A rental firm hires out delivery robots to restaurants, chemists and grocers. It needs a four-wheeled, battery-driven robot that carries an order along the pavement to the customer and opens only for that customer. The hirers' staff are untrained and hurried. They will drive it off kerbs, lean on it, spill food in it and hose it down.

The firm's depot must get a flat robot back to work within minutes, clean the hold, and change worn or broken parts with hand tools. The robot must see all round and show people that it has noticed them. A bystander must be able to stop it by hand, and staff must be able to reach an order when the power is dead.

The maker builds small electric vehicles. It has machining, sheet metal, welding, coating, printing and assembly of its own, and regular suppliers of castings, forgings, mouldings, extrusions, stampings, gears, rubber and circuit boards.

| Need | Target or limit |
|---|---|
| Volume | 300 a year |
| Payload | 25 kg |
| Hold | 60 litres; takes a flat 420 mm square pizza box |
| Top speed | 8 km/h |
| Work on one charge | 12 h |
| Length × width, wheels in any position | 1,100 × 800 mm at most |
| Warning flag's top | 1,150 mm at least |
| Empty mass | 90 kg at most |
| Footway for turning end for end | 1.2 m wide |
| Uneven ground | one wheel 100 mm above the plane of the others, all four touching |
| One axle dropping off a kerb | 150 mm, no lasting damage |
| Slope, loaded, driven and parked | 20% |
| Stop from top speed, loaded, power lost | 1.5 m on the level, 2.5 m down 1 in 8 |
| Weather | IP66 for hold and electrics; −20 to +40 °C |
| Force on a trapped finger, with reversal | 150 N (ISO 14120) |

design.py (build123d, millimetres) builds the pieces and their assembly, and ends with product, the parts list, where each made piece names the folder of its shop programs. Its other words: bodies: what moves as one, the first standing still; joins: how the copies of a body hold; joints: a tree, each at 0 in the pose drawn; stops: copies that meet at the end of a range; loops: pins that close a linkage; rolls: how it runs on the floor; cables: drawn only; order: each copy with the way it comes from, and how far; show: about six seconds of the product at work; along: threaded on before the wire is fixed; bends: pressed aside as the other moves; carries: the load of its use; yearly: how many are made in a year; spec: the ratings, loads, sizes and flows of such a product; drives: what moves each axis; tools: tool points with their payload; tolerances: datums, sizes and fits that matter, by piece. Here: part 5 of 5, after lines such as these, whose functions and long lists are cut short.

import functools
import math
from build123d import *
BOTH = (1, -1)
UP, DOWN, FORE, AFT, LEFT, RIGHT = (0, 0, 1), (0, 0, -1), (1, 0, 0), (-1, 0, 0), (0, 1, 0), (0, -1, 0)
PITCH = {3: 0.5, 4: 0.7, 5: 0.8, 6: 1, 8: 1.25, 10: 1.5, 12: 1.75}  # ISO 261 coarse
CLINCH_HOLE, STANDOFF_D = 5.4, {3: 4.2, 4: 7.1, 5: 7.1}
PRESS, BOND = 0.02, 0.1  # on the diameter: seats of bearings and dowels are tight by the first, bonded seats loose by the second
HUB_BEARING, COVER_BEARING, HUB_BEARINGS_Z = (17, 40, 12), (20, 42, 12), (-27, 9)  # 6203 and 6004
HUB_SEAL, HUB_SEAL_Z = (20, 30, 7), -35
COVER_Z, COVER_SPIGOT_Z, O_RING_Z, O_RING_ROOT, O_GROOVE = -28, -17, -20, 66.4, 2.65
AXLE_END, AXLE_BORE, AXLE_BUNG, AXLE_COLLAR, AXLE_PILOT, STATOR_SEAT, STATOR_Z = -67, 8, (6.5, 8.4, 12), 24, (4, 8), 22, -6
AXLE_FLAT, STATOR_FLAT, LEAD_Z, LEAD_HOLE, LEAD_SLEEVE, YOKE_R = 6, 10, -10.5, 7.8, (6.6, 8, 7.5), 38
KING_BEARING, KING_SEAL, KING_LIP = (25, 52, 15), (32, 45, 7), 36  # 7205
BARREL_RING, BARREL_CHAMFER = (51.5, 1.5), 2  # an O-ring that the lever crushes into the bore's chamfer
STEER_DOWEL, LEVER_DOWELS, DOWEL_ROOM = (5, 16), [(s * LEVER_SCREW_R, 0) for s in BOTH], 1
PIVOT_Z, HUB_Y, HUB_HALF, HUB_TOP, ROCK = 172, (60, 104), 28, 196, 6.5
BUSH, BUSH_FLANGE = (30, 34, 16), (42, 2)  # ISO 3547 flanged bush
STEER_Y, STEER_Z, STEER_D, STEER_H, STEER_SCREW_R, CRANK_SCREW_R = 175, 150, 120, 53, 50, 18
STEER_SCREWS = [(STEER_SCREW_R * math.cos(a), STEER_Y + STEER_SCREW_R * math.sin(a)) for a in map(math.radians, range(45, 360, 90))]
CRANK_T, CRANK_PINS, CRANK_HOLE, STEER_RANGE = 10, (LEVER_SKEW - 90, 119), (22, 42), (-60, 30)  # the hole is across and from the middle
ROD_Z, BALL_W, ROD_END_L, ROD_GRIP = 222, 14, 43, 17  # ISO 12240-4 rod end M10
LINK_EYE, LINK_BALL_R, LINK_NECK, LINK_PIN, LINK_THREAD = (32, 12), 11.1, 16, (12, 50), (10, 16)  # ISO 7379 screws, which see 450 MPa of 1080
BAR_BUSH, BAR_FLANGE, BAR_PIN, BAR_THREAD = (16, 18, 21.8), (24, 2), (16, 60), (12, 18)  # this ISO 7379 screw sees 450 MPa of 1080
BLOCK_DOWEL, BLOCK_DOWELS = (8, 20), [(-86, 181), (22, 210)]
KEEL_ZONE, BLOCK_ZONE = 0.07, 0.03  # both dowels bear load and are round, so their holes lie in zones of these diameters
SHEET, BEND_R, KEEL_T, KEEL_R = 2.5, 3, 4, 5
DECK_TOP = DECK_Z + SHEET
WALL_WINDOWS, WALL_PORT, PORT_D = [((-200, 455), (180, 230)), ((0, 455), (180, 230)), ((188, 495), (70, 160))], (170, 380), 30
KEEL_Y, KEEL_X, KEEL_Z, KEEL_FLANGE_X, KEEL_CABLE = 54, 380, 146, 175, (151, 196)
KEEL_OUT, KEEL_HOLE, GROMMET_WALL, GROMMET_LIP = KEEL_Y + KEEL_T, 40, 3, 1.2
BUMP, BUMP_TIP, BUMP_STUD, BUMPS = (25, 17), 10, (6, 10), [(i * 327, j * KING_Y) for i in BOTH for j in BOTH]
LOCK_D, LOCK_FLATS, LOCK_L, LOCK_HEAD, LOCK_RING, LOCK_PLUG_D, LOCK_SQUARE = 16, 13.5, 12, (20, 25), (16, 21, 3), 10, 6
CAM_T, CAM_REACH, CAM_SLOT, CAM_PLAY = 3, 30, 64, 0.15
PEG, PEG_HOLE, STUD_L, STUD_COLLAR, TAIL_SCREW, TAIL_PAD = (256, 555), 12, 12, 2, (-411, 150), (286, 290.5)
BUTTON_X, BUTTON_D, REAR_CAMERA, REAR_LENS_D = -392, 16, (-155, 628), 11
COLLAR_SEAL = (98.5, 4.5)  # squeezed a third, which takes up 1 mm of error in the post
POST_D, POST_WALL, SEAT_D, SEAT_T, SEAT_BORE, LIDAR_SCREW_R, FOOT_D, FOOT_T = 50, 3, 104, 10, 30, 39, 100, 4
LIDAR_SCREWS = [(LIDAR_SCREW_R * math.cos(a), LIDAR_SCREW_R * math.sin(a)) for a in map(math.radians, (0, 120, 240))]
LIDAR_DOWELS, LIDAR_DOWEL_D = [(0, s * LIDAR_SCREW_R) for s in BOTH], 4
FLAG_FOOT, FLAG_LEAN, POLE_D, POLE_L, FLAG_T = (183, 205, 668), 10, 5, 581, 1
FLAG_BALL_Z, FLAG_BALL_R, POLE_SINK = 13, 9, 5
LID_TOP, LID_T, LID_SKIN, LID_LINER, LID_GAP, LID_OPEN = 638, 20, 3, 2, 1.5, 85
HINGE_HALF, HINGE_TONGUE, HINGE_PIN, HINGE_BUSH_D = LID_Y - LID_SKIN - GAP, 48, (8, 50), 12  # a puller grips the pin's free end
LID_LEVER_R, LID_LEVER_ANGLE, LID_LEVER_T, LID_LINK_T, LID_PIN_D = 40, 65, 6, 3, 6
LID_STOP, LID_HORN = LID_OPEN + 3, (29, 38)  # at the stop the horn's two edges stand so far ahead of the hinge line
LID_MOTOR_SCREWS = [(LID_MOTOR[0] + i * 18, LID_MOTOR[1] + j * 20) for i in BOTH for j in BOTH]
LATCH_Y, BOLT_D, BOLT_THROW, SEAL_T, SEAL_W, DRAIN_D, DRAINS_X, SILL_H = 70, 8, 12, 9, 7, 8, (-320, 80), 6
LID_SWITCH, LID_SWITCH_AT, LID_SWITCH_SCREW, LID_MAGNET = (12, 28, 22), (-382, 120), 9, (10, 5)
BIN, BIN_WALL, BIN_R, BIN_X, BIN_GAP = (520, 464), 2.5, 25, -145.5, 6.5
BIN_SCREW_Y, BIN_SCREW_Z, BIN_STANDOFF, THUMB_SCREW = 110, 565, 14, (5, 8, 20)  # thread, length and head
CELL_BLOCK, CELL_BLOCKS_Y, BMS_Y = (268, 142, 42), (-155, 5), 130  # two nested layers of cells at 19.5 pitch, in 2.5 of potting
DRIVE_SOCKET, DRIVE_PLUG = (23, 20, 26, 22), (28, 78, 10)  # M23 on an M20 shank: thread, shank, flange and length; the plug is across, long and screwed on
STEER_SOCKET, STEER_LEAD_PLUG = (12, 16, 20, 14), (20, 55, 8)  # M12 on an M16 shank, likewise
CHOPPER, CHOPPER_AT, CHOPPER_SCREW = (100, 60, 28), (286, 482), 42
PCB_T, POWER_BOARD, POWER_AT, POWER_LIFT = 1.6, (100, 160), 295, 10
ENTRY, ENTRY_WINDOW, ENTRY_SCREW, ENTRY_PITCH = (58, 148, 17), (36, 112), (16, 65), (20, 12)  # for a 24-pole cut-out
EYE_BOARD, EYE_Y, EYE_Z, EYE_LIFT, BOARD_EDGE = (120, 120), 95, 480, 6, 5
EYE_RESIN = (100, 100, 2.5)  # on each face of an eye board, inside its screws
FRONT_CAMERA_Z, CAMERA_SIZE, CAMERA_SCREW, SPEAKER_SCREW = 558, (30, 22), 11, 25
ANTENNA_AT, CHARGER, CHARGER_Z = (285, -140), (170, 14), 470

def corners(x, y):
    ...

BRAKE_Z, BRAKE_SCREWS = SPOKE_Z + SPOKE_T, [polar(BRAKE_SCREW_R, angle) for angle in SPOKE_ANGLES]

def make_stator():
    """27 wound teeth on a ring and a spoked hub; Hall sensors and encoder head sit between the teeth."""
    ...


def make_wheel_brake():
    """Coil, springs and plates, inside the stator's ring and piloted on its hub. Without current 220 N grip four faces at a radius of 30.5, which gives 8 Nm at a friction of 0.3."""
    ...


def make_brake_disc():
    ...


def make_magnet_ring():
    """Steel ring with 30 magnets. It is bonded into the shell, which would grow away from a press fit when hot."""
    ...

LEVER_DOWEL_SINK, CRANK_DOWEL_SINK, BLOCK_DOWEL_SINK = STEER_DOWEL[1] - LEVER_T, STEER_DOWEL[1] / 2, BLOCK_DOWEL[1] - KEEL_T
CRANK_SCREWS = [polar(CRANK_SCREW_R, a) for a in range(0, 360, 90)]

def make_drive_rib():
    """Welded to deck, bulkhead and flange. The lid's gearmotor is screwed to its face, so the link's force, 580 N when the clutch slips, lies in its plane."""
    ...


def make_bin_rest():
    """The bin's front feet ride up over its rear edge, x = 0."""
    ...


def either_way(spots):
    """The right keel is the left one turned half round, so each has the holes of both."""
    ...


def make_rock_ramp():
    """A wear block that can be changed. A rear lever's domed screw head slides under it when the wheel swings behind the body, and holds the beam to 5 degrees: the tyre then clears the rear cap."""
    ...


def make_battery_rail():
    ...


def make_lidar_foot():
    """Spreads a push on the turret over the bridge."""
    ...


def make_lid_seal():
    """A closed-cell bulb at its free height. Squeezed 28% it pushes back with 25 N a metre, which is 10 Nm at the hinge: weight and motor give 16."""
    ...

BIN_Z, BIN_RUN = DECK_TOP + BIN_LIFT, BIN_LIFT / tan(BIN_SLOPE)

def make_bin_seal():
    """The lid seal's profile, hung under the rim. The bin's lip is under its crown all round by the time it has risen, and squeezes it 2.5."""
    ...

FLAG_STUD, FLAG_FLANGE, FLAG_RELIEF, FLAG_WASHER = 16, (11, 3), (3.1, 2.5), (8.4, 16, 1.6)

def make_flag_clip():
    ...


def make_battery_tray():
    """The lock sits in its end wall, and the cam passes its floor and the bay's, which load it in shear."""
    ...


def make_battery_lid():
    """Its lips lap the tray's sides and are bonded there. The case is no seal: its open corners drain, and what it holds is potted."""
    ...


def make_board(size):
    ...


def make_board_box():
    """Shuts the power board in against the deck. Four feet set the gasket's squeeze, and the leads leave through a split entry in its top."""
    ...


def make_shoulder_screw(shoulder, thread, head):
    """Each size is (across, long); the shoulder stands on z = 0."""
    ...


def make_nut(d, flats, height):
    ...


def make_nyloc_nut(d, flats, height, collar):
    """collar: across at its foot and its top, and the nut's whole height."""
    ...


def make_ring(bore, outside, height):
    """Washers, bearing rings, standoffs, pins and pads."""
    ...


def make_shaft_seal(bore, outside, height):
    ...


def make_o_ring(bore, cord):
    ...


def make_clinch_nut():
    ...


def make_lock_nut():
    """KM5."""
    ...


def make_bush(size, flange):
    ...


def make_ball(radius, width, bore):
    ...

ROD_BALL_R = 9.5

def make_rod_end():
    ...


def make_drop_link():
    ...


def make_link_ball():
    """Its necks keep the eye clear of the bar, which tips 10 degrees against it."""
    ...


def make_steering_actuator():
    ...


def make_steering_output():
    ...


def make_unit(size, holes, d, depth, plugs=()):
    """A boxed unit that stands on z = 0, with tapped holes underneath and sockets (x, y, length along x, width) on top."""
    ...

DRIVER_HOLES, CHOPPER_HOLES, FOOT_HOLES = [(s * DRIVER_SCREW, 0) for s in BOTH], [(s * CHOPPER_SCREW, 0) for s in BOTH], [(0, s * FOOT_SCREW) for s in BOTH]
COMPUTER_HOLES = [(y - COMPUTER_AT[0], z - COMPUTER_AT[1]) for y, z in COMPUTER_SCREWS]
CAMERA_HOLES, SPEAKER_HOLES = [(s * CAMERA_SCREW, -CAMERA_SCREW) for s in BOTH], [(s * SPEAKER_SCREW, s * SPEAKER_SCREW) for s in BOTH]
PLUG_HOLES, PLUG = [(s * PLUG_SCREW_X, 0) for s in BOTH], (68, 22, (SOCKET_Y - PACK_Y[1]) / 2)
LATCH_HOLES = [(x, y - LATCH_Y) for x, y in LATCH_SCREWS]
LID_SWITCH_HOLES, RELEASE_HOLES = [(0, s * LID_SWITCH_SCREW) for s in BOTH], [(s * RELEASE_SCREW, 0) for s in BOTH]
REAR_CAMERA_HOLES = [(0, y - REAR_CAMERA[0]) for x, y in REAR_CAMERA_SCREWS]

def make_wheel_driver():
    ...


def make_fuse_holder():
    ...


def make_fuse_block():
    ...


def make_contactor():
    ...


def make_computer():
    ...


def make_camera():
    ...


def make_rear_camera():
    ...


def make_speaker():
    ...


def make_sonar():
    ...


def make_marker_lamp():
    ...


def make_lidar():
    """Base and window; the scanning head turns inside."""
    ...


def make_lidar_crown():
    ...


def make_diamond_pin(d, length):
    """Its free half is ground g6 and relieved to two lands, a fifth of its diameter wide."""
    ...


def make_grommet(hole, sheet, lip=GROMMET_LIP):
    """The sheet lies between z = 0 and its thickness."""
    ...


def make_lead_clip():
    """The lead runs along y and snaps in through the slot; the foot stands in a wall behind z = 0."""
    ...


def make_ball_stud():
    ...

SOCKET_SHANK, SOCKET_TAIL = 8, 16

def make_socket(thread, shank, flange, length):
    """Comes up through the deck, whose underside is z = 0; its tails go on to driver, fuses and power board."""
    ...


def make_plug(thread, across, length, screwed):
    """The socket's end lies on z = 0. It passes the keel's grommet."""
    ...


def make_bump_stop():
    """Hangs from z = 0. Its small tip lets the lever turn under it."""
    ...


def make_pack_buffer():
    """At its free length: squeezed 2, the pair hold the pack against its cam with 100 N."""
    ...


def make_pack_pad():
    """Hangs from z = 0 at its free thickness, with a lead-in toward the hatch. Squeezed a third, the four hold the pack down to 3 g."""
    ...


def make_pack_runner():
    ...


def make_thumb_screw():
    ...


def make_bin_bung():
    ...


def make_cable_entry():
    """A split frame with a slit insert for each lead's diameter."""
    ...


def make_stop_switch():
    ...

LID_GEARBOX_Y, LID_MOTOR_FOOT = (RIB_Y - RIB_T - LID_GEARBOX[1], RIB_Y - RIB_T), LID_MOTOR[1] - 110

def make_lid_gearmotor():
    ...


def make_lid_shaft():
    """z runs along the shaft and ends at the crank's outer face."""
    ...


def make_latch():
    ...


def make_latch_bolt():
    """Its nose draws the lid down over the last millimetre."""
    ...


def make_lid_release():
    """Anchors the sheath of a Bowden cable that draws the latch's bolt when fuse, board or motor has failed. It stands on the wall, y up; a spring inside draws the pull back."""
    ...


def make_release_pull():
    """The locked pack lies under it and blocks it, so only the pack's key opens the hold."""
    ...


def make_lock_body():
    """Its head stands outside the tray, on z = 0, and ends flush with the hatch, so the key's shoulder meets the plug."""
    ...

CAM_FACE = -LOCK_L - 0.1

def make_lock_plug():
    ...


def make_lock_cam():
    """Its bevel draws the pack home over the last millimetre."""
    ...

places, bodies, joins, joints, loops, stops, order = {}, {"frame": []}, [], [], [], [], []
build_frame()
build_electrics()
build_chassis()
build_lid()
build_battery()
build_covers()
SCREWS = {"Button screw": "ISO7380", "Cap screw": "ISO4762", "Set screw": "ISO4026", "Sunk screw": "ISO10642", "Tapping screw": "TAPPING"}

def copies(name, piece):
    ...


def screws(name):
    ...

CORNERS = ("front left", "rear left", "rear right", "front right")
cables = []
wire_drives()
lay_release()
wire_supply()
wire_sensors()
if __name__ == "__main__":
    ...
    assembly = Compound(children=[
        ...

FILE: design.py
        *copies("Flag clip", make_flag_clip()),  # Flag clip
        *copies("Rock ramp", make_rock_ramp()),  # Rock ramp
        *copies("Lidar foot", make_lidar_foot()),  # Lidar foot
        *copies("Battery rail", make_battery_rail()),  # Battery rail
        *copies("Battery tray", make_battery_tray()),  # Battery tray
        *copies("Battery lid", make_battery_lid()),  # Battery lid
        *copies("Power board", make_board(POWER_BOARD)),  # Power board
        *copies("Eye board", make_board(EYE_BOARD)),  # Eye board
        *copies("Board box", make_board_box()),  # Board box
        *copies("Drive rib", make_drive_rib()),  # Drive rib
        *copies("Bin rest", make_bin_rest()),  # Bin rest
        *copies("Stator", make_stator()),  # Stator
        *copies("Magnet ring", make_magnet_ring()),  # Magnet ring
        *copies("Wheel brake", make_wheel_brake()),  # Wheel brake
        *copies("Brake disc", make_brake_disc()),  # Brake disc
        *copies("Cover bearing inner", make_ring(COVER_BEARING[0], 27, COVER_BEARING[2])),  # Cover bearing inner
        *copies("Cover bearing outer", make_ring(27.1, *COVER_BEARING[1:])),  # Cover bearing outer
        *copies("Hub bearing inner", make_ring(HUB_BEARING[0], 24.4, HUB_BEARING[2])),  # Hub bearing inner
        *copies("Hub bearing outer", make_ring(24.5, *HUB_BEARING[1:])),  # Hub bearing outer
        *copies("Kingpin bearing inner", make_ring(KING_BEARING[0], 38.5, KING_BEARING[2])),  # Kingpin bearing inner
        *copies("Kingpin bearing outer", make_ring(38.6, *KING_BEARING[1:])),  # Kingpin bearing outer
        *copies("Axle seal", make_shaft_seal(*HUB_SEAL)),  # Axle seal
        *copies("Kingpin seal", make_shaft_seal(*KING_SEAL)),  # Kingpin seal
        *copies("Cover O-ring", make_o_ring(2 * O_RING_ROOT, 2)),  # Cover O-ring
        *copies("Kingpin nut", make_lock_nut()),  # Kingpin nut
        *copies("Trunnion bush", make_bush(BUSH, BUSH_FLANGE)),  # Trunnion bush
        *copies("Bar bush", make_bush(BAR_BUSH, BAR_FLANGE)),  # Bar bush
        *copies("Bar pin", make_shoulder_screw(BAR_PIN, BAR_THREAD, (24, 11))),  # Bar pin
        *copies("Drop link pin", make_shoulder_screw(LINK_PIN, LINK_THREAD, (18, 9))),  # Drop link pin
        *copies("Link pin", make_shoulder_screw((LID_PIN_D, LID_LINK_T + 0.2), (5, LID_LEVER_T), (10, 2.5))),  # Link pin
        *copies("Steering actuator", make_steering_actuator()),  # Steering actuator
        *copies("Steering output", make_steering_output()),  # Steering output
        *copies("Rod end", make_rod_end()),  # Rod end
        *copies("Rod end ball", make_ball(ROD_BALL_R, BALL_W, 10.02)),  # Rod end ball
        *copies("Drop link", make_drop_link()),  # Drop link
        *copies("Drop link ball", make_link_ball()),  # Drop link ball
        *copies("Rod lock nut", make_nut(10, 16, 5)),  # Rod lock nut
        *copies("Nyloc nut M10", make_nyloc_nut(10, 16, 8.4, (15, 12.8, 11.4))),  # Nyloc nut M10
        *copies("Nyloc nut M8", make_nyloc_nut(8, 13, 6.8, (12.2, 10.4, 9.2))),  # Nyloc nut M8
        *copies("Washer M10", make_ring(10.5, 20, 2)),  # Washer M10
        *copies("Washer M5", make_ring(5.3, 15, 1.2)),  # Washer M5
        *copies("Clinch nut M4", make_clinch_nut()),  # Clinch nut M4
        *copies("Standoff M3x10", make_ring(3, STANDOFF_D[3], POWER_LIFT)),  # Standoff M3x10
        *copies("Standoff M3x6", make_ring(3, STANDOFF_D[3], EYE_LIFT)),  # Standoff M3x6
        *copies("Standoff M4x12", make_ring(4, STANDOFF_D[4], DECK_TOP - TAIL_PAD[1])),  # Standoff M4x12
        *copies("Standoff M5x14", make_ring(5, STANDOFF_D[5], BIN_STANDOFF)),  # Standoff M5x14
        *copies("Stud M6x10", make_ring(0, *BUMP_STUD)),  # Stud M6x10
        *copies("Dowel 4x12", make_ring(0, 4, 12)),  # Dowel 4x12
        *copies("Dowel 5x16", make_ring(0, *STEER_DOWEL)),  # Dowel 5x16
        *copies("Diamond pin 4x12", make_diamond_pin(LIDAR_DOWEL_D, 12)),  # Diamond pin 4x12
        *copies("Diamond pin 5x16", make_diamond_pin(*STEER_DOWEL)),  # Diamond pin 5x16
        *copies("Dowel 8x20", make_ring(0, *BLOCK_DOWEL)),  # Dowel 8x20
        *copies("Dowel 8x50", make_ring(0, *HINGE_PIN)),  # Dowel 8x50
        *copies("Bump stop", make_bump_stop()),  # Bump stop
        *copies("Pack runner", make_pack_runner()),  # Pack runner
        *copies("Pack pad", make_pack_pad()),  # Pack pad
        *copies("Pack buffer", make_pack_buffer()),  # Pack buffer
        *copies("Lid seal", make_lid_seal()),  # Lid seal
        *copies("Bin seal", make_bin_seal()),  # Bin seal
        *copies("Bin bung", make_bin_bung()),  # Bin bung
        *copies("Thumb screw", make_thumb_screw()),  # Thumb screw
        *copies("Collar seal", make_o_ring(*COLLAR_SEAL)),  # Collar seal
        *copies("Lead sleeve", make_ring(*LEAD_SLEEVE)),  # Lead sleeve
        *copies("Lead bung", make_ring(*AXLE_BUNG)),  # Lead bung
        *copies("Lead clip", make_lead_clip()),  # Lead clip
        *copies("Peg grommet", make_grommet(PEG_HOLE, SHEET, 0.8)),  # Peg grommet
        *copies("Ball stud", make_ball_stud()),  # Ball stud
        *copies("Barrel O-ring", make_o_ring(*BARREL_RING)),  # Barrel O-ring
        *copies("Washer M8", make_ring(*FLAG_WASHER)),  # Washer M8
        *copies("Keel grommet", make_grommet(KEEL_HOLE, KEEL_T)),  # Keel grommet
        *copies("Lidar grommet", make_grommet(SEAT_BORE, SHEET)),  # Lidar grommet
        *copies("Wall grommet", make_grommet(PORT_D, SHEET)),  # Wall grommet
        *copies("Cable entry", make_cable_entry()),  # Cable entry
        *copies("Drive socket", make_socket(*DRIVE_SOCKET)),  # Drive socket
        *copies("Drive plug", make_plug(DRIVE_SOCKET[0], *DRIVE_PLUG)),  # Drive plug
        *copies("Steering socket", make_socket(*STEER_SOCKET)),  # Steering socket
        *copies("Steering plug", make_plug(STEER_SOCKET[0], *STEER_LEAD_PLUG)),  # Steering plug
        *copies("Socket nut", make_nut(DRIVE_SOCKET[1], 24, 3)),  # Socket nut
        *copies("Gland nut", make_nut(16, 19, 3)),  # Gland nut
        *copies("Stop switch", make_stop_switch()),  # Stop switch
        *copies("Battery socket", make_unit(PLUG, PLUG_HOLES, 4, 8)),  # Battery socket
        *copies("Battery plug", make_unit(PLUG, PLUG_HOLES, 4, 8)),  # Battery plug
        *copies("Cell module", make_unit(CELL_BLOCK, [], 0, 0)),  # Cell module
        *copies("Battery manager", make_unit((130, 60, 14), [], 0, 0, [(0, s * 22, 60, 8) for s in BOTH])),  # Battery manager
        *copies("Battery lock", make_lock_body()),  # Battery lock
        *copies("Lock plug", make_lock_plug()),  # Lock plug
        *copies("Lock ring", make_ring(*LOCK_RING)),  # Lock ring
        *copies("Lock cam", make_lock_cam()),  # Lock cam
        *copies("Wheel driver", make_wheel_driver()),  # Wheel driver
        *copies("Brake chopper", make_unit(CHOPPER, CHOPPER_HOLES, 4, 8, [(0, 0, 26, 10)])),  # Brake chopper
        *copies("Contactor", make_contactor()),  # Contactor
        *copies("Main fuse", make_fuse_holder()),  # Main fuse
        *copies("Branch fuse", make_fuse_holder()),  # Branch fuse
        *copies("Fuse block", make_fuse_block()),  # Fuse block
        *copies("Computer", make_computer()),  # Computer
        *copies("Camera", make_camera()),  # Camera
        *copies("Rear camera", make_rear_camera()),  # Rear camera
        *copies("Speaker", make_speaker()),  # Speaker
        *copies("Ultrasonic sensor", make_sonar()),  # Ultrasonic sensor
        *copies("Marker lamp", make_marker_lamp()),  # Marker lamp
        *copies("Lid button", make_ring(0, BUTTON_D - BOND, 13)),  # Lid button
        *copies("Lidar", make_lidar()),  # Lidar
        *copies("Lidar crown", make_lidar_crown()),  # Lidar crown
        *copies("Charging receiver", make_ring(0, *CHARGER)),  # Charging receiver
        *copies("Antenna", make_ring(0, 60, 16)),  # Antenna
        *copies("Eye resin", make_unit(EYE_RESIN, [], 0, 0)),  # Eye resin
        *copies("Lid gearmotor", make_lid_gearmotor()),  # Lid gearmotor
        *copies("Lid shaft", make_lid_shaft()),  # Lid shaft
        *copies("Lid latch", make_latch()),  # Lid latch
        *copies("Latch bolt", make_latch_bolt()),  # Latch bolt
        *copies("Lid switch", make_unit(LID_SWITCH, LID_SWITCH_HOLES, 3, 8)),  # Lid switch
        *copies("Lid magnet", make_ring(0, *LID_MAGNET)),  # Lid magnet
        *copies("Lid release", make_lid_release()),  # Lid release
        *copies("Release pull", make_release_pull()),  # Release pull
        *copies("Flag pole", make_ring(0, POLE_D, POLE_L + POLE_SINK)),  # Flag pole
        *screws("Button screw M10x30"),  # Button screw M10x30
        *screws("Button screw M10x45"),  # Button screw M10x45
        *screws("Button screw M3x6"),  # Button screw M3x6
        *screws("Button screw M3x8"),  # Button screw M3x8
        *screws("Button screw M4x10"),  # Button screw M4x10
        *screws("Button screw M4x12"),  # Button screw M4x12
        *screws("Button screw M4x30"),  # Button screw M4x30
        *screws("Button screw M4x6"),  # Button screw M4x6
        *screws("Button screw M4x8"),  # Button screw M4x8
        *screws("Button screw M5x16"),  # Button screw M5x16
        *screws("Button screw M5x8"),  # Button screw M5x8
        *screws("Button screw M8x20"),  # Button screw M8x20
        *screws("Cap screw M4x16"),  # Cap screw M4x16
        *screws("Cap screw M6x16"),  # Cap screw M6x16
        *screws("Cap screw M8x25"),  # Cap screw M8x25
        *screws("Set screw M4x6"),  # Set screw M4x6
        *screws("Set screw M8x16"),  # Set screw M8x16
        *screws("Sunk screw M3x8"),  # Sunk screw M3x8
        *screws("Sunk screw M4x12"),  # Sunk screw M4x12
        *screws("Tapping screw 4.2x16"),  # Tapping screw 4.2x16
        *screws("Tapping screw 4.2x9.5"),  # Tapping screw 4.2x9.5
    ])


def tapped_holes(d, spots, z, depth):
    return [{"male": False, "d": d, "pitch": PITCH[d], "from": [x, y, z], "to": [x, y, z + depth]} for x, y in spots]


def ring_thread(male, d, pitch, start, end):
    return {"male": male, "d": d, "pitch": pitch, "from": [0, 0, start], "to": [0, 0, end]}


def socket_threads(socket, plug):
    return [ring_thread(True, socket[1], 1.5, 0, SOCKET_SHANK), ring_thread(True, socket[0], 1, -socket[3], plug[2] + 1 - socket[3])]


def shoulder_thread(d, length):
    return ring_thread(True, d, PITCH[d], 0, -length)


WHITE, DARK, SHEET_ALLOY = "#eef1f5 plastic", "#30343f paint", "aluminium 5052-H32"
STEERING_DRIVE = "steering actuator 48 V 150 W: brushless motor, 20:1 planetary gearbox, 60 Nm slip clutch, absolute encoder on the output and CAN driver, IP67"
LID_DRIVE = "DC gear motor 24 V 15 W with self-locking worm gearbox, 15 Nm slip clutch and absolute angle sensor on the output, 6 rpm, IP66"
LATCH_DRIVE = "motor-driven bolt actuator 24 V 3 W, stroke 12, with Hall sensor and cable override, IP67"
LID_RELEASE = "emergency release: sprung T-handle with stainless Bowden cable 1 m, stroke 12"
WHEEL_BRAKE = "spring-applied brake 24 V 8 W, 8 Nm, with two hexagon-driven discs"
DROP_LINK = "drop link with two wide spherical joints, bore 12, 45 centres, 17 kN static"
SPONGE = "self-adhesive hollow D-profile 7x9 of closed-cell EPDM sponge"
CAM_LOCK = "key cam lock with a long white head, double-D barrel M16x1, quarter turn with detents"
MADE = {
    "Tyre": ("rubber NR", "#26272b rubber"),
    "Hub shell": ("aluminium A356", "#121318 paint"),
    "Motor cover": ("aluminium A356", "#121318 paint"),
    "Hub cap": ("ASA", "#2b2d35 plastic"),
    "Wheel axle": ("stainless steel 420", "stainless steel"),
    "Arm": ("aluminium A356", DARK),
    "Axle clamp": ("structural steel S355", "zinc steel"),
    "Kingpin": ("alloy steel 42CrMo4", "zinc steel"),
    "Seal sleeve": ("stainless steel 303", "stainless steel"),
    "Inner spacer": ("stainless steel 303", "stainless steel"),
    "Outer spacer": ("aluminium 6061-T6", "aluminium"),
    "Rod spacer": ("stainless steel 303", "stainless steel"),
    "Steering lever": ("aluminium 6061-T6", DARK),
    "Beam": ("aluminium A356", DARK),
    "Trunnion": ("stainless steel 420", "stainless steel"),
    "Crank": ("structural steel S355", DARK),
    "Long tie rod": ("stainless steel 304", "stainless steel"),
    "Short tie rod": ("stainless steel 304", "stainless steel"),
    "Pivot block": ("aluminium 6061-T6", "aluminium"),
    "Balance bar": ("aluminium 7075-T6", "aluminium"),
    "Body tub": (SHEET_ALLOY, DARK),
    "Bulkhead": (SHEET_ALLOY, DARK),
    "Keel": (SHEET_ALLOY, DARK),
    "Battery bay": (SHEET_ALLOY, DARK),
    "Belly pan": (SHEET_ALLOY, DARK),
    "Nose frame": (SHEET_ALLOY, DARK),
    "Lidar post": ("aluminium 6063-T6", DARK),
    "Lidar seat": ("aluminium 6061-T6", DARK),
    "Front cap": ("ASA", WHITE),
    "Rear cap": ("ASA", WHITE),
    "Right panel": ("ASA", WHITE),
    "Left panel": ("ASA", WHITE),
    "Battery hatch": ("ASA", WHITE),
    "Hood": ("ASA", WHITE),
    "Visor": ("PC", "#0d0e12 plastic"),
    "Collar": ("ASA", "#a9bccb plastic"),
    "Hull end": ("ASA", "#30343f plastic"),
    "Rim": ("ASA", "#101114 plastic"),
    "Box gasket": ("foam", "black foam"),
    "Lid skin": ("ASA", "#7c8498 plastic"),
    "Lid core": ("foam", "grey foam"),
    "Lid liner": ("ASA", "#7c8498 plastic"),
    "Hinge bar": ("aluminium 6063-T6", "#7c8498 paint"),
    "Hinge bush": ("acetal (POM)", "black plastic"),
    "Lid lever": (SHEET_ALLOY, "black paint"),
    "Lid crank": ("stainless steel 304", "stainless steel"),
    "Lid link": ("stainless steel 304", "stainless steel"),
    "Cargo bin": ("PP", "#b9bdc4 plastic"),
    "Flag socket": ("aluminium 6061-T6", "white paint"),
    "Flag": ("fabric", "#d41f12 fabric"),
    "Flag clip": ("PA12", "black plastic"),
    "Rock ramp": ("acetal (POM)", "black plastic"),
    "Lidar foot": (SHEET_ALLOY, DARK),
    "Battery rail": ("acetal (POM)", "white plastic"),
    "Battery tray": (SHEET_ALLOY, "aluminium"),
    "Battery lid": (SHEET_ALLOY, "aluminium"),
    "Power board": ("FR4", "green"),
    "Eye board": ("FR4", "black"),
    "Board box": ("PC V0", "grey plastic"),
    "Drive rib": (SHEET_ALLOY, DARK),
    "Bin rest": (SHEET_ALLOY, DARK),
}
BOUGHT = {
    "Stator": {"bought": "frameless hub motor 48 V 350 W, 27 slots 30 poles, with Hall sensors and encoder", "finish": "copper", "material": "electrical steel", "grams": 1450},
    "Magnet ring": {"bought": "frameless hub motor 48 V 350 W, 27 slots 30 poles, with Hall sensors and encoder", "finish": "steel", "material": "steel", "grams": 450},
    "Wheel brake": {"bought": WHEEL_BRAKE, "finish": "zinc steel", "material": "steel", "grams": 470, "threads": tapped_holes(4, [(p.X, p.Y) for p in BRAKE_SCREWS], BRAKE_Z, 7)},
    "Brake disc": {"bought": WHEEL_BRAKE, "finish": "steel", "material": "steel", "grams": 17},
    "Cover bearing inner": {"bought": "BEARING 6004"},
    "Cover bearing outer": {"bought": "BEARING 6004"},
    "Hub bearing inner": {"bought": "BEARING 6203"},
    "Hub bearing outer": {"bought": "BEARING 6203"},
    "Kingpin bearing inner": {"bought": "angular contact ball bearing 7205 25x52x15", "finish": "steel", "material": "bearing steel", "grams": 55},
    "Kingpin bearing outer": {"bought": "angular contact ball bearing 7205 25x52x15", "finish": "steel", "material": "bearing steel", "grams": 75},
    "Axle seal": {"bought": "radial shaft seal DIN 3760 20x30x7 NBR", "finish": "black rubber", "material": "rubber NBR", "grams": 5},
    "Kingpin seal": {"bought": "radial shaft seal DIN 3760 32x45x7 NBR", "finish": "black rubber", "material": "rubber NBR", "grams": 8},
    "Cover O-ring": {"bought": "ORING 132.8x2"},
    "Kingpin nut": {"bought": "bearing lock nut KM5 M25x1.5, self-locking", "finish": "steel", "material": "steel", "grams": 28, "threads": [{"male": False, "d": 25, "pitch": 1.5, "from": [0, 0, 0], "to": [0, 0, 7]}]},
    "Trunnion bush": {"bought": "flanged polymer bush 30x34x16", "finish": "grey plastic", "material": "PA6-GF30", "grams": 7},
    "Bar bush": {"bought": "flanged polymer bush 16x18x24, 80 MPa static", "finish": "grey plastic", "material": "PA6-GF30", "grams": 2.5},
    "Bar pin": {"bought": "shoulder screw ISO 7379 16x60 M12, class 012.9, zinc flake", "finish": "zinc steel", "material": "hardened alloy steel", "grams": 145, "threads": [shoulder_thread(*BAR_THREAD)]},
    "Drop link pin": {"bought": "shoulder screw ISO 7379 12x50 M10, class 012.9, zinc flake", "finish": "zinc steel", "material": "hardened alloy steel", "grams": 70, "threads": [shoulder_thread(*LINK_THREAD)]},
    "Link pin": {"bought": "low-head shoulder screw 6x3.2 M5", "finish": "zinc steel", "material": "hardened alloy steel", "grams": 3, "threads": [shoulder_thread(5, LID_LEVER_T)]},
    "Steering actuator": {"bought": STEERING_DRIVE, "finish": "black paint", "material": "aluminium", "grams": 1280, "threads": tapped_holes(6, [(x, y - STEER_Y) for x, y in STEER_SCREWS], 0, 13)},
    "Steering output": {"bought": STEERING_DRIVE, "finish": "steel", "material": "steel", "grams": 120, "threads": tapped_holes(5, [(p.X, p.Y) for p in CRANK_SCREWS], STEER_H, -10)},
    "Rod end": {"bought": "rod end ISO 12240-4 SI10, M10 female", "finish": "zinc steel", "material": "steel", "grams": 60, "threads": [{"male": False, "d": 10, "pitch": 1.5, "from": [ROD_END_L, 0, 0], "to": [ROD_END_L - ROD_GRIP - 4, 0, 0]}]},
    "Rod end ball": {"bought": "rod end ISO 12240-4 SI10, M10 female", "finish": "steel", "material": "bearing steel", "grams": 16},
    "Drop link": {"bought": DROP_LINK, "finish": "zinc steel", "material": "steel", "grams": 105},
    "Drop link ball": {"bought": DROP_LINK, "finish": "steel", "material": "bearing steel", "grams": 28},
    "Rod lock nut": {"bought": "ISO4035 M10"},
    "Nyloc nut M10": {"bought": "ISO7040 M10"},
    "Nyloc nut M8": {"bought": "ISO7040 M8"},
    "Washer M10": {"bought": "ISO7089 M10"},
    "Washer M5": {"bought": "large washer ISO 7093 M5", "finish": "stainless steel", "material": "stainless steel", "grams": 1.5},
    "Clinch nut M4": {"bought": "CLINCH M4"},
    "Standoff M3x10": {"bought": "STANDOFF M3x10"},
    "Standoff M3x6": {"bought": "STANDOFF M3x6"},
    "Standoff M4x12": {"bought": "STANDOFF M4x12"},
    "Standoff M5x14": {"bought": "STANDOFF M5x14"},
    "Stud M6x10": {"bought": "STUD M6x10"},
    "Dowel 4x12": {"bought": "ISO2338 4x12"},
    "Dowel 5x16": {"bought": "ISO2338 5x16"},
    "Diamond pin 4x12": {"bought": "straight diamond locating pin 4 x 12, m6 and g6, hardened", "finish": "steel", "material": "steel", "grams": 1},
    "Diamond pin 5x16": {"bought": "straight diamond locating pin 5 x 16, m6 and g6, hardened", "finish": "steel", "material": "steel", "grams": 2},
    "Dowel 8x20": {"bought": "ISO2338 8x20"},
    "Dowel 8x50": {"bought": "ISO2338 8x50"},
    "Bump stop": {"bought": "conical rubber buffer 25x17 with M6 nut", "finish": "black rubber", "material": "rubber", "grams": 14, "threads": tapped_holes(6, [(0, 0)], 0, -8.5)},
    "Pack runner": {"bought": "self-adhesive polyamide slide strip 20x1.5", "finish": "white plastic", "material": "PA6", "grams": 16},
    "Pack pad": {"bought": "self-adhesive microcellular polyurethane pad 15x40x6 with a slip film", "finish": "black foam", "material": "foam", "grams": 2},
    "Pack buffer": {"bought": "cylindrical rubber buffer 15x22 with M4 nut", "finish": "black rubber", "material": "rubber", "grams": 7, "threads": tapped_holes(4, [(0, 0)], 0, 7)},
    "Lid seal": {"bought": SPONGE + ", joined to a ring of 1.8 m", "finish": "black foam", "material": "foam", "grams": 35},
    "Bin seal": {"bought": SPONGE + ", joined to a ring of 1.95 m", "finish": "black foam", "material": "foam", "grams": 38},
    "Bin bung": {"bought": "silicone blanking plug for hole 16", "finish": "grey rubber", "material": "silicone", "grams": 2},
    "Thumb screw": {"bought": "captive knurled thumb screw M5x8", "finish": "stainless steel", "material": "stainless steel", "grams": 16, "threads": [{"male": True, "d": 5, "pitch": 0.8, "from": [0, 0, 0], "to": [0, 0, -THUMB_SCREW[1]]}]},
    "Collar seal": {"bought": "ring of closed-cell EPDM sponge cord 4.5, bore 98.5", "finish": "black foam", "material": "foam", "grams": 3},
    "Lead sleeve": {"bought": "silicone cable sleeve 6.6 x 8 x 7.5", "finish": "black rubber", "material": "silicone", "grams": 0.1},
    "Lead bung": {"bought": "silicone cable sealing bung for cable 6.5 in a bore of 8", "finish": "black rubber", "material": "silicone", "grams": 0.3},
    "Lead clip": {"bought": "fir-tree clip for a cable of 6.5 and a hole of 6.6", "finish": "black plastic", "material": "PA6", "grams": 1},
    "Peg grommet": {"bought": "rubber socket for ball stud, hole 12, pull-out 80 N", "finish": "black rubber", "material": "rubber EPDM", "grams": 0.6},
    "Ball stud": {"bought": "ball stud with thread-forming shank 4.2x12", "finish": "stainless steel", "material": "stainless steel", "grams": 4, "threads": [{"male": True, "d": 4.2, "pitch": -1.4, "from": [0, 0, 0], "to": [0, 0, -STUD_L]}]},
    "Barrel O-ring": {"bought": "ORING 51.5x1.5"},
    "Washer M8": {"bought": "ISO7089 M8"},
    "Keel grommet": {"bought": "open rubber grommet for hole 40, sheet 4", "finish": "black rubber", "material": "rubber EPDM", "grams": 3},
    "Lidar grommet": {"bought": "open rubber grommet for hole 30, sheet 2.5", "finish": "black rubber", "material": "rubber EPDM", "grams": 2},
    "Wall grommet": {"bought": "open rubber grommet for hole 30, sheet 2.5", "finish": "black rubber", "material": "rubber EPDM", "grams": 2},
    "Cable entry": {"bought": "split cable entry frame with gasket and slit inserts, for a 24-pole cut-out, IP66", "finish": "black plastic", "material": "PA6-GF30", "grams": 130, "threads": tapped_holes(4, corners(*ENTRY_SCREW), 0, 8)},
    "Drive socket": {"bought": "M23 hybrid panel socket, 4 x 30 A, 8 signal pins and screen, M20 shank, with tails, IP67", "finish": "nickel", "material": "zinc", "grams": 50, "threads": socket_threads(DRIVE_SOCKET, DRIVE_PLUG)},
    "Drive plug": {"bought": "M23 hybrid cable plug, 4 x 30 A, 8 signal pins and screen, IP67", "finish": "nickel", "material": "zinc", "grams": 105, "threads": [ring_thread(False, DRIVE_SOCKET[0], 1, 0, DRIVE_PLUG[2])]},
    "Steering socket": {"bought": "M12 L-coded panel socket 63 V, 4 x 16 A, M16 shank, with tails, IP67", "finish": "nickel", "material": "brass", "grams": 22, "threads": socket_threads(STEER_SOCKET, STEER_LEAD_PLUG)},
    "Steering plug": {"bought": "M12 L-coded cable plug 63 V, 4 x 16 A, IP67", "finish": "black plastic", "material": "PA6-GF30", "grams": 28, "threads": [ring_thread(False, STEER_SOCKET[0], 1, 0, STEER_LEAD_PLUG[2])]},
    "Socket nut": {"bought": "gland lock nut M20x1.5", "finish": "nickel", "material": "brass", "grams": 4.5, "threads": [ring_thread(False, DRIVE_SOCKET[1], 1.5, 0, 3)]},
    "Gland nut": {"bought": "gland lock nut M16x1.5", "finish": "nickel", "material": "brass", "grams": 3, "threads": [{"male": False, "d": 16, "pitch": 1.5, "from": [0, 0, 0], "to": [0, 0, 3]}]},
    "Stop switch": {"bought": "latching mushroom stop switch M16, 24 V 5 A, normally closed, turn to release, IP67", "finish": "red plastic", "material": "PA6-GF30", "grams": 25, "threads": [{"male": True, "d": 16, "pitch": 1.5, "from": [0, 0, 0], "to": [0, 0, -10]}]},
    "Battery socket": {"bought": "blind-mate battery socket 60 V 80 A with 4 signal pins, on a mount that floats 1 mm each way, IP67 when mated", "finish": "black plastic", "material": "PA6-GF30", "grams": 45, "threads": tapped_holes(4, PLUG_HOLES, 0, 8)},
    "Battery plug": {"bought": "blind-mate battery plug 60 V 80 A with 4 signal pins, IP67 when mated", "finish": "black plastic", "material": "PA6-GF30", "grams": 40, "threads": tapped_holes(4, PLUG_HOLES, 0, 8)},
    "Cell module": {"bought": "potted lithium-ion module 13s4p 18650, 47 V 14 Ah, with thermistor and heater foil, IP67", "finish": "#2b62b5 plastic", "material": "cells", "grams": 2900},
    "Battery manager": {"bought": "potted battery protection and management unit 13s 48 V 80 A with fuse and CAN, IP67", "finish": "aluminium", "material": "aluminium", "grams": 220},
    "Battery lock": {"bought": CAM_LOCK, "finish": "#eef1f5 paint", "material": "zinc", "grams": 48, "threads": [{"male": True, "d": LOCK_D, "pitch": 1, "from": [0, 0, 0], "to": [0, 0, -LOCK_L]}]},

    "Lock plug": {"bought": CAM_LOCK, "finish": "chrome", "material": "brass", "grams": 23, "threads": tapped_holes(4, [(0, 0)], CAM_FACE - CAM_T + 0.2, 10.8)},
    "Lock ring": {"bought": "panel ring nut M16x1", "finish": "nickel", "material": "brass", "grams": 4, "threads": [{"male": False, "d": LOCK_D, "pitch": 1, "from": [0, 0, 0], "to": [0, 0, LOCK_RING[2]]}]},
    "Lock cam": {"bought": "bevelled cam 30 for a cam lock with a square of 6", "finish": "zinc steel", "material": "steel", "grams": 12},
    "Wheel driver": {"bought": "two-channel field-oriented hub motor driver 48 V 2 x 30 A peak, with short-circuit-proof outputs, inrush limiter and CAN, IP67", "finish": "black paint", "material": "aluminium", "grams": 430, "threads": tapped_holes(4, DRIVER_HOLES, 0, 8)},
    "Brake chopper": {"bought": "shunt regulator 57 V with resistor, 150 W for a minute and 1 kW peak, IP67", "finish": "black paint", "material": "aluminium", "grams": 280, "threads": tapped_holes(4, CHOPPER_HOLES, 0, 8)},
    "Contactor": {"bought": "sealed DC contactor 48 V 100 A, coil 24 V 2 W, with terminal boots, IP67", "finish": "black plastic", "material": "PA6-GF30", "grams": 150, "threads": tapped_holes(4, FOOT_HOLES, 0, 8)},
    "Main fuse": {"bought": "MIDI fuse 58 V 70 A in sealed holder, IP67", "finish": "black plastic", "material": "PA6-GF30", "grams": 45, "threads": tapped_holes(4, FOOT_HOLES, 0, 8)},
    "Branch fuse": {"bought": "blade fuse 58 V 10 A in sealed holder, IP67", "finish": "black plastic", "material": "PA6-GF30", "grams": 40, "threads": tapped_holes(4, FOOT_HOLES, 0, 8)},
    "Fuse block": {"bought": "sealed three-way block with blade fuses 58 V, 2 x 7.5 A and 20 A, IP67", "finish": "black plastic", "material": "PA6-GF30", "grams": 70, "threads": tapped_holes(4, FOOT_HOLES, 0, 8)},
    "Computer": {"bought": "fanless GPU computer 48 V 40 W with LTE, GNSS and IMU, IP67", "finish": "dark grey paint", "material": "aluminium", "grams": 1700, "threads": tapped_holes(4, COMPUTER_HOLES, 0, 8)},
    "Camera": {"bought": "GMSL colour camera 12 V 1 W, IP67", "finish": "black plastic", "material": "aluminium", "grams": 45, "threads": tapped_holes(3, CAMERA_HOLES, 0, CAMERA_SIZE[1])},
    "Rear camera": {"bought": "miniature GMSL colour camera 12 V 1 W, IP67", "finish": "black plastic", "material": "aluminium", "grams": 22, "threads": tapped_holes(3, REAR_CAMERA_HOLES, 0, 8)},
    "Speaker": {"bought": "waterproof speaker 8 ohm 5 W", "finish": "grey plastic", "material": "ABS", "grams": 85, "threads": tapped_holes(4, SPEAKER_HOLES, 0, 8)},
    "Ultrasonic sensor": {"bought": "ultrasonic range sensor 12 V 0.2 W with LIN, IP67", "finish": "black plastic", "material": "PBT", "grams": 12},
    "Marker lamp": {"bought": "LED side marker lamp 12 V 0.5 W, IP67", "finish": "#8fb4dc plastic", "material": "PC", "grams": 8},
    "Lid button": {"bought": "piezo push button 16 mm 24 V, IP68", "finish": "grey paint", "material": "aluminium", "grams": 7},
    "Lidar": {"bought": "32-channel spinning lidar 24 V 10 W, 60 m, 360 degrees at 10 Hz", "finish": "#08080c plastic", "material": "PC", "grams": 720, "threads": tapped_holes(4, LIDAR_SCREWS, 0, 8)},
    "Lidar crown": {"bought": "32-channel spinning lidar 24 V 10 W, 60 m, 360 degrees at 10 Hz", "finish": "aluminium", "material": "aluminium", "grams": 80},
    "Charging receiver": {"bought": "potted wireless charging receiver 54.6 V 5 A with rectifier and fuse, IP67", "finish": "black plastic", "material": "epoxy", "grams": 620},
    "Antenna": {"bought": "adhesive GNSS, LTE and Wi-Fi puck antenna", "finish": "black plastic", "material": "ABS", "grams": 70},
    "Eye resin": {"bought": "clear epoxy potting resin, 25 ml", "finish": "black plastic", "material": "epoxy", "grams": 28},  # the black board shows through
    "Lid gearmotor": {"bought": LID_DRIVE, "finish": "zinc steel", "material": "steel", "grams": 560, "threads": [{"male": False, "d": 4, "pitch": 0.7, "from": [x, LID_GEARBOX_Y[1], z], "to": [x, LID_GEARBOX_Y[1] - 8, z]} for x, z in LID_MOTOR_SCREWS]},
    "Lid shaft": {"bought": LID_DRIVE, "finish": "steel", "material": "steel", "grams": 37, "threads": tapped_holes(5, [(0, 0)], -0.3, -11.7)},
    "Lid latch": {"bought": LATCH_DRIVE, "finish": "black plastic", "material": "steel", "grams": 85, "threads": tapped_holes(3, LATCH_HOLES, 0, 8)},
    "Latch bolt": {"bought": LATCH_DRIVE, "finish": "stainless steel", "material": "stainless steel", "grams": 11},
    "Lid switch": {"bought": "Hall proximity switch 3.3 V, switches at 12 mm, IP67", "finish": "black plastic", "material": "PBT", "grams": 10, "threads": tapped_holes(3, LID_SWITCH_HOLES, 0, 8)},
    "Lid magnet": {"bought": "MAGNET 10x5"},
    "Lid release": {"bought": LID_RELEASE, "finish": "black plastic", "material": "PA6-GF30", "grams": 60, "threads": tapped_holes(4, RELEASE_HOLES, 0, 8)},
    "Release pull": {"bought": LID_RELEASE, "finish": "red plastic", "material": "PA6-GF30", "grams": 6},
    "Flag pole": {"bought": "glass-fibre rod 5 mm", "finish": "white plastic", "material": "glass fibre", "grams": 22},
}
pieces = {name: {"folder": name.lower().replace(" ", "_"), "material": material, "finish": finish} for name, (material, finish) in MADE.items()} | BOUGHT
pieces |= {name: {"bought": name.replace(kind, standard), "finish": "blackened steel" if name.startswith("Button screw M5") else "stainless steel"} for name in places for kind, standard in SCREWS.items() if name.startswith(kind)}

product = {
    "name": "Four-wheeled sidewalk delivery robot",
    "yearly": 300,
    "pieces": pieces,
    "bodies": bodies,
    "joins": joins,  # every screw of wheels, steering and suspension without a lock nut also gets medium thread lock
    "joints": joints,
    "loops": loops,
    "stops": [*stops, {"joint": "rock left", "at": -ROCK, "between": ["Steering lever-1", "Bump stop-1"]}, {"joint": "rock left", "at": ROCK, "between": ["Steering lever-2", "Bump stop-3"]},
              {"joint": "lid", "at": LID_STOP, "between": ["Lid lever-1", "Bulkhead-1"]},
              {"joint": "battery", "at": 0, "between": ["Battery tray-1", "Pack buffer-1"]}],
    "bends": [[copy, "Battery lid-1" if copy.startswith("Pack pad") else "Battery tray-1"] for copy in bodies["frame"] if copy.startswith(("Pack pad", "Pack buffer"))],
    # The motors do the service braking. Without current the four spring brakes give 32 Nm, which holds the loaded 105 kg on 26%; the controller refuses slopes over 20%, and halves the speed over 1 in 8.
    # From full speed they stop it in 1.0 m on the level, 1.5 m down 1 in 12 and 2.0 m down 1 in 8; from half speed down 20%, in 1.1 m.
    # A kerb's blow slips the steering's clutch until the arms meet their lugs, and the encoder behind the clutch still reads the wheels. The lid's "brake" is its self-locking worm
    "drives": [*({"joint": corner + " wheel", "by": [f"Stator-{k + 1}", f"Magnet ring-{k + 1}"], "rated": 8, "peak": 25, "speed": 1060, "brake": True} for k, corner in enumerate(CORNERS)),
               *({"joint": "steer " + side, "by": [f"Steering actuator-{k + 1}", f"Steering output-{k + 1}"], "rated": 25, "peak": 40, "speed": 180} for k, side in enumerate(("left", "right"))),
               {"joint": "lid drive", "by": ["Lid gearmotor-1", "Lid shaft-1"], "rated": 8, "peak": 12, "speed": 36, "brake": True},
               {"joint": "latch", "by": ["Lid latch-1", "Latch bolt-1"], "rated": 20, "peak": 40, "speed": 40}],
    "rolls": {"along": FORE, "wheels": [[corner + " wheel", f"Tyre-{k + 1}"] for k, corner in enumerate(CORNERS)]},
    "tools": [{"on": "Cargo bin-1", "at": [BIN_X, 0, BIN_Z + BIN_WALL], "payload_kg": 25}],
    "carries": [{"on": ["Cargo bin-1"], "newtons": 250}],
    # Supply: two modules in parallel give 48 V (39 to 54.6), 1.3 kWh and 80 A at most, through their manager, the blind-mate plug and the 70 A main fuse, in 10 mm2; all peaks together are 63 A.
    #   Each module's balance and thermistor lead goes to the manager, whose CAN lead passes the plug to the left wheel driver's bus socket.
    #   48 V switched: contactor -> two wheel drivers, 6 mm2, 25 A peak each; each feeds two hub motors, whose 25 Nm take 23 A in the phases and 12.5 A from the pack.
    #     A hub's lead has three phases of 1.5 mm2 and nine thin cores: the phases and the brake's plus take the M23 plug's four 30 A pins; three Hall, two encoder, two supply and the brake's return its eight signal pins.
    #   48 V switched: contactor -> fuse block, 6 mm2; from there 7.5 A and 1 mm2 to each steering actuator (5 A; return and CAN come from its side's driver; M12 plug), and 20 A and 2.5 mm2 to the chopper.
    #     Each of the six drive leads parts at a socket under the deck. The chopper holds this rail to 57 V when the pack takes no charge or the contactor is open; a stop returns 270 J, a slope of 8% 140 W.
    #   48 V standing: main fuse -> 10 A branch fuse, 6 mm2; from there 1.5 mm2 to the charging receiver (5 A) and to the power board, fused at 4 A there:
    #   48 V 1.4 A: computer, which feeds lidar, cameras, antenna and speakers by their own leads.
    #   24 V 1.5 A, all of it through the stop switch: contactor coil, and either the four wheel brakes (1.3 A to release, then held at half the voltage)
    #     or, when parked, the lid motor (H-bridge, limited to 0.25 A, and to 1.1 A only while it opens below 75 degrees or closes the last 5) and the latch (H-bridge, limited to 0.3 A).
    #   12 V 0.2 A: six ultrasonic sensors on two chains of one LIN bus, marker lamps.
    #   5 V 1.3 A: eye boards, and through 3.3 V the safety controller, its CAN port, the lid button, the lid's angle sensor and switch, and the bolt's sensor. With their ripple the converters' coils peak at 1.9 A, and bear 2.3.
    # Each pin-out on the power board has a plug of its own, so the stop switch's lead fits only its own header, and no lead fits one of another voltage.
    # The lid's angle is read behind the clutch, so it holds after a reset or a push by hand. The bolt is thrown, and "locked" is reported, only while the lid switch sees its magnet.
    # With the lid's own weight, a finger 50 from the hinge feels 100 N as it closes; a stall reverses it, for which ISO 14120 allows 150 N.
    # With no current at all, the pack's key opens the hold and so the way to the fuses: draw the pack, pull the release over its mouth, and lift the lid against its clutch with 40 N.
    # The stop switch on the hood cuts all eight drives and lets the brakes close; the computer stays on. The safety controller reads it, and closes the contactor again only on a new command.
    "cables": cables,
    "tolerances": {"Keel": {"features": [{"at": [x, KEEL_Y + KEEL_T / 2, z], "size": "H7", "position": KEEL_ZONE} for x, z in either_way(BLOCK_DOWELS)]},
                   "Pivot block": {"features": [{"at": [x, s * (KEEL_Y - BLOCK_DOWEL_SINK / 2), z], "size": "H7", "position": BLOCK_ZONE} for x, z in BLOCK_DOWELS for s in BOTH]}},
    "order": order,
    "show": [{"move": {"roll": 600}, "seconds": 1.5},
             {"move": {"steer left": STEER_RANGE[0], "steer right": STEER_RANGE[0]}, "seconds": 1},
             {"move": {"latch": BOLT_THROW}, "seconds": 0.3},
             {"move": {"lid drive": LID_OPEN}, "seconds": 1.5},
             {"move": {"lid drive": 0}, "seconds": 1},
             {"move": {"latch": 0, "steer left": 0, "steer right": 0}, "seconds": 0.7}],
    # The skin keeps off jets and drains. The hold is sealed, the power board is boxed, the eye boards are cast in clear resin behind the visor, and each bought unit is sealed by itself; "ip" holds for these
    "spec": {"size": [915, 659, 1298], "grams": 70000, "volts": 48, "watts": 110, "ip": 66, "run_hours": 12},
}
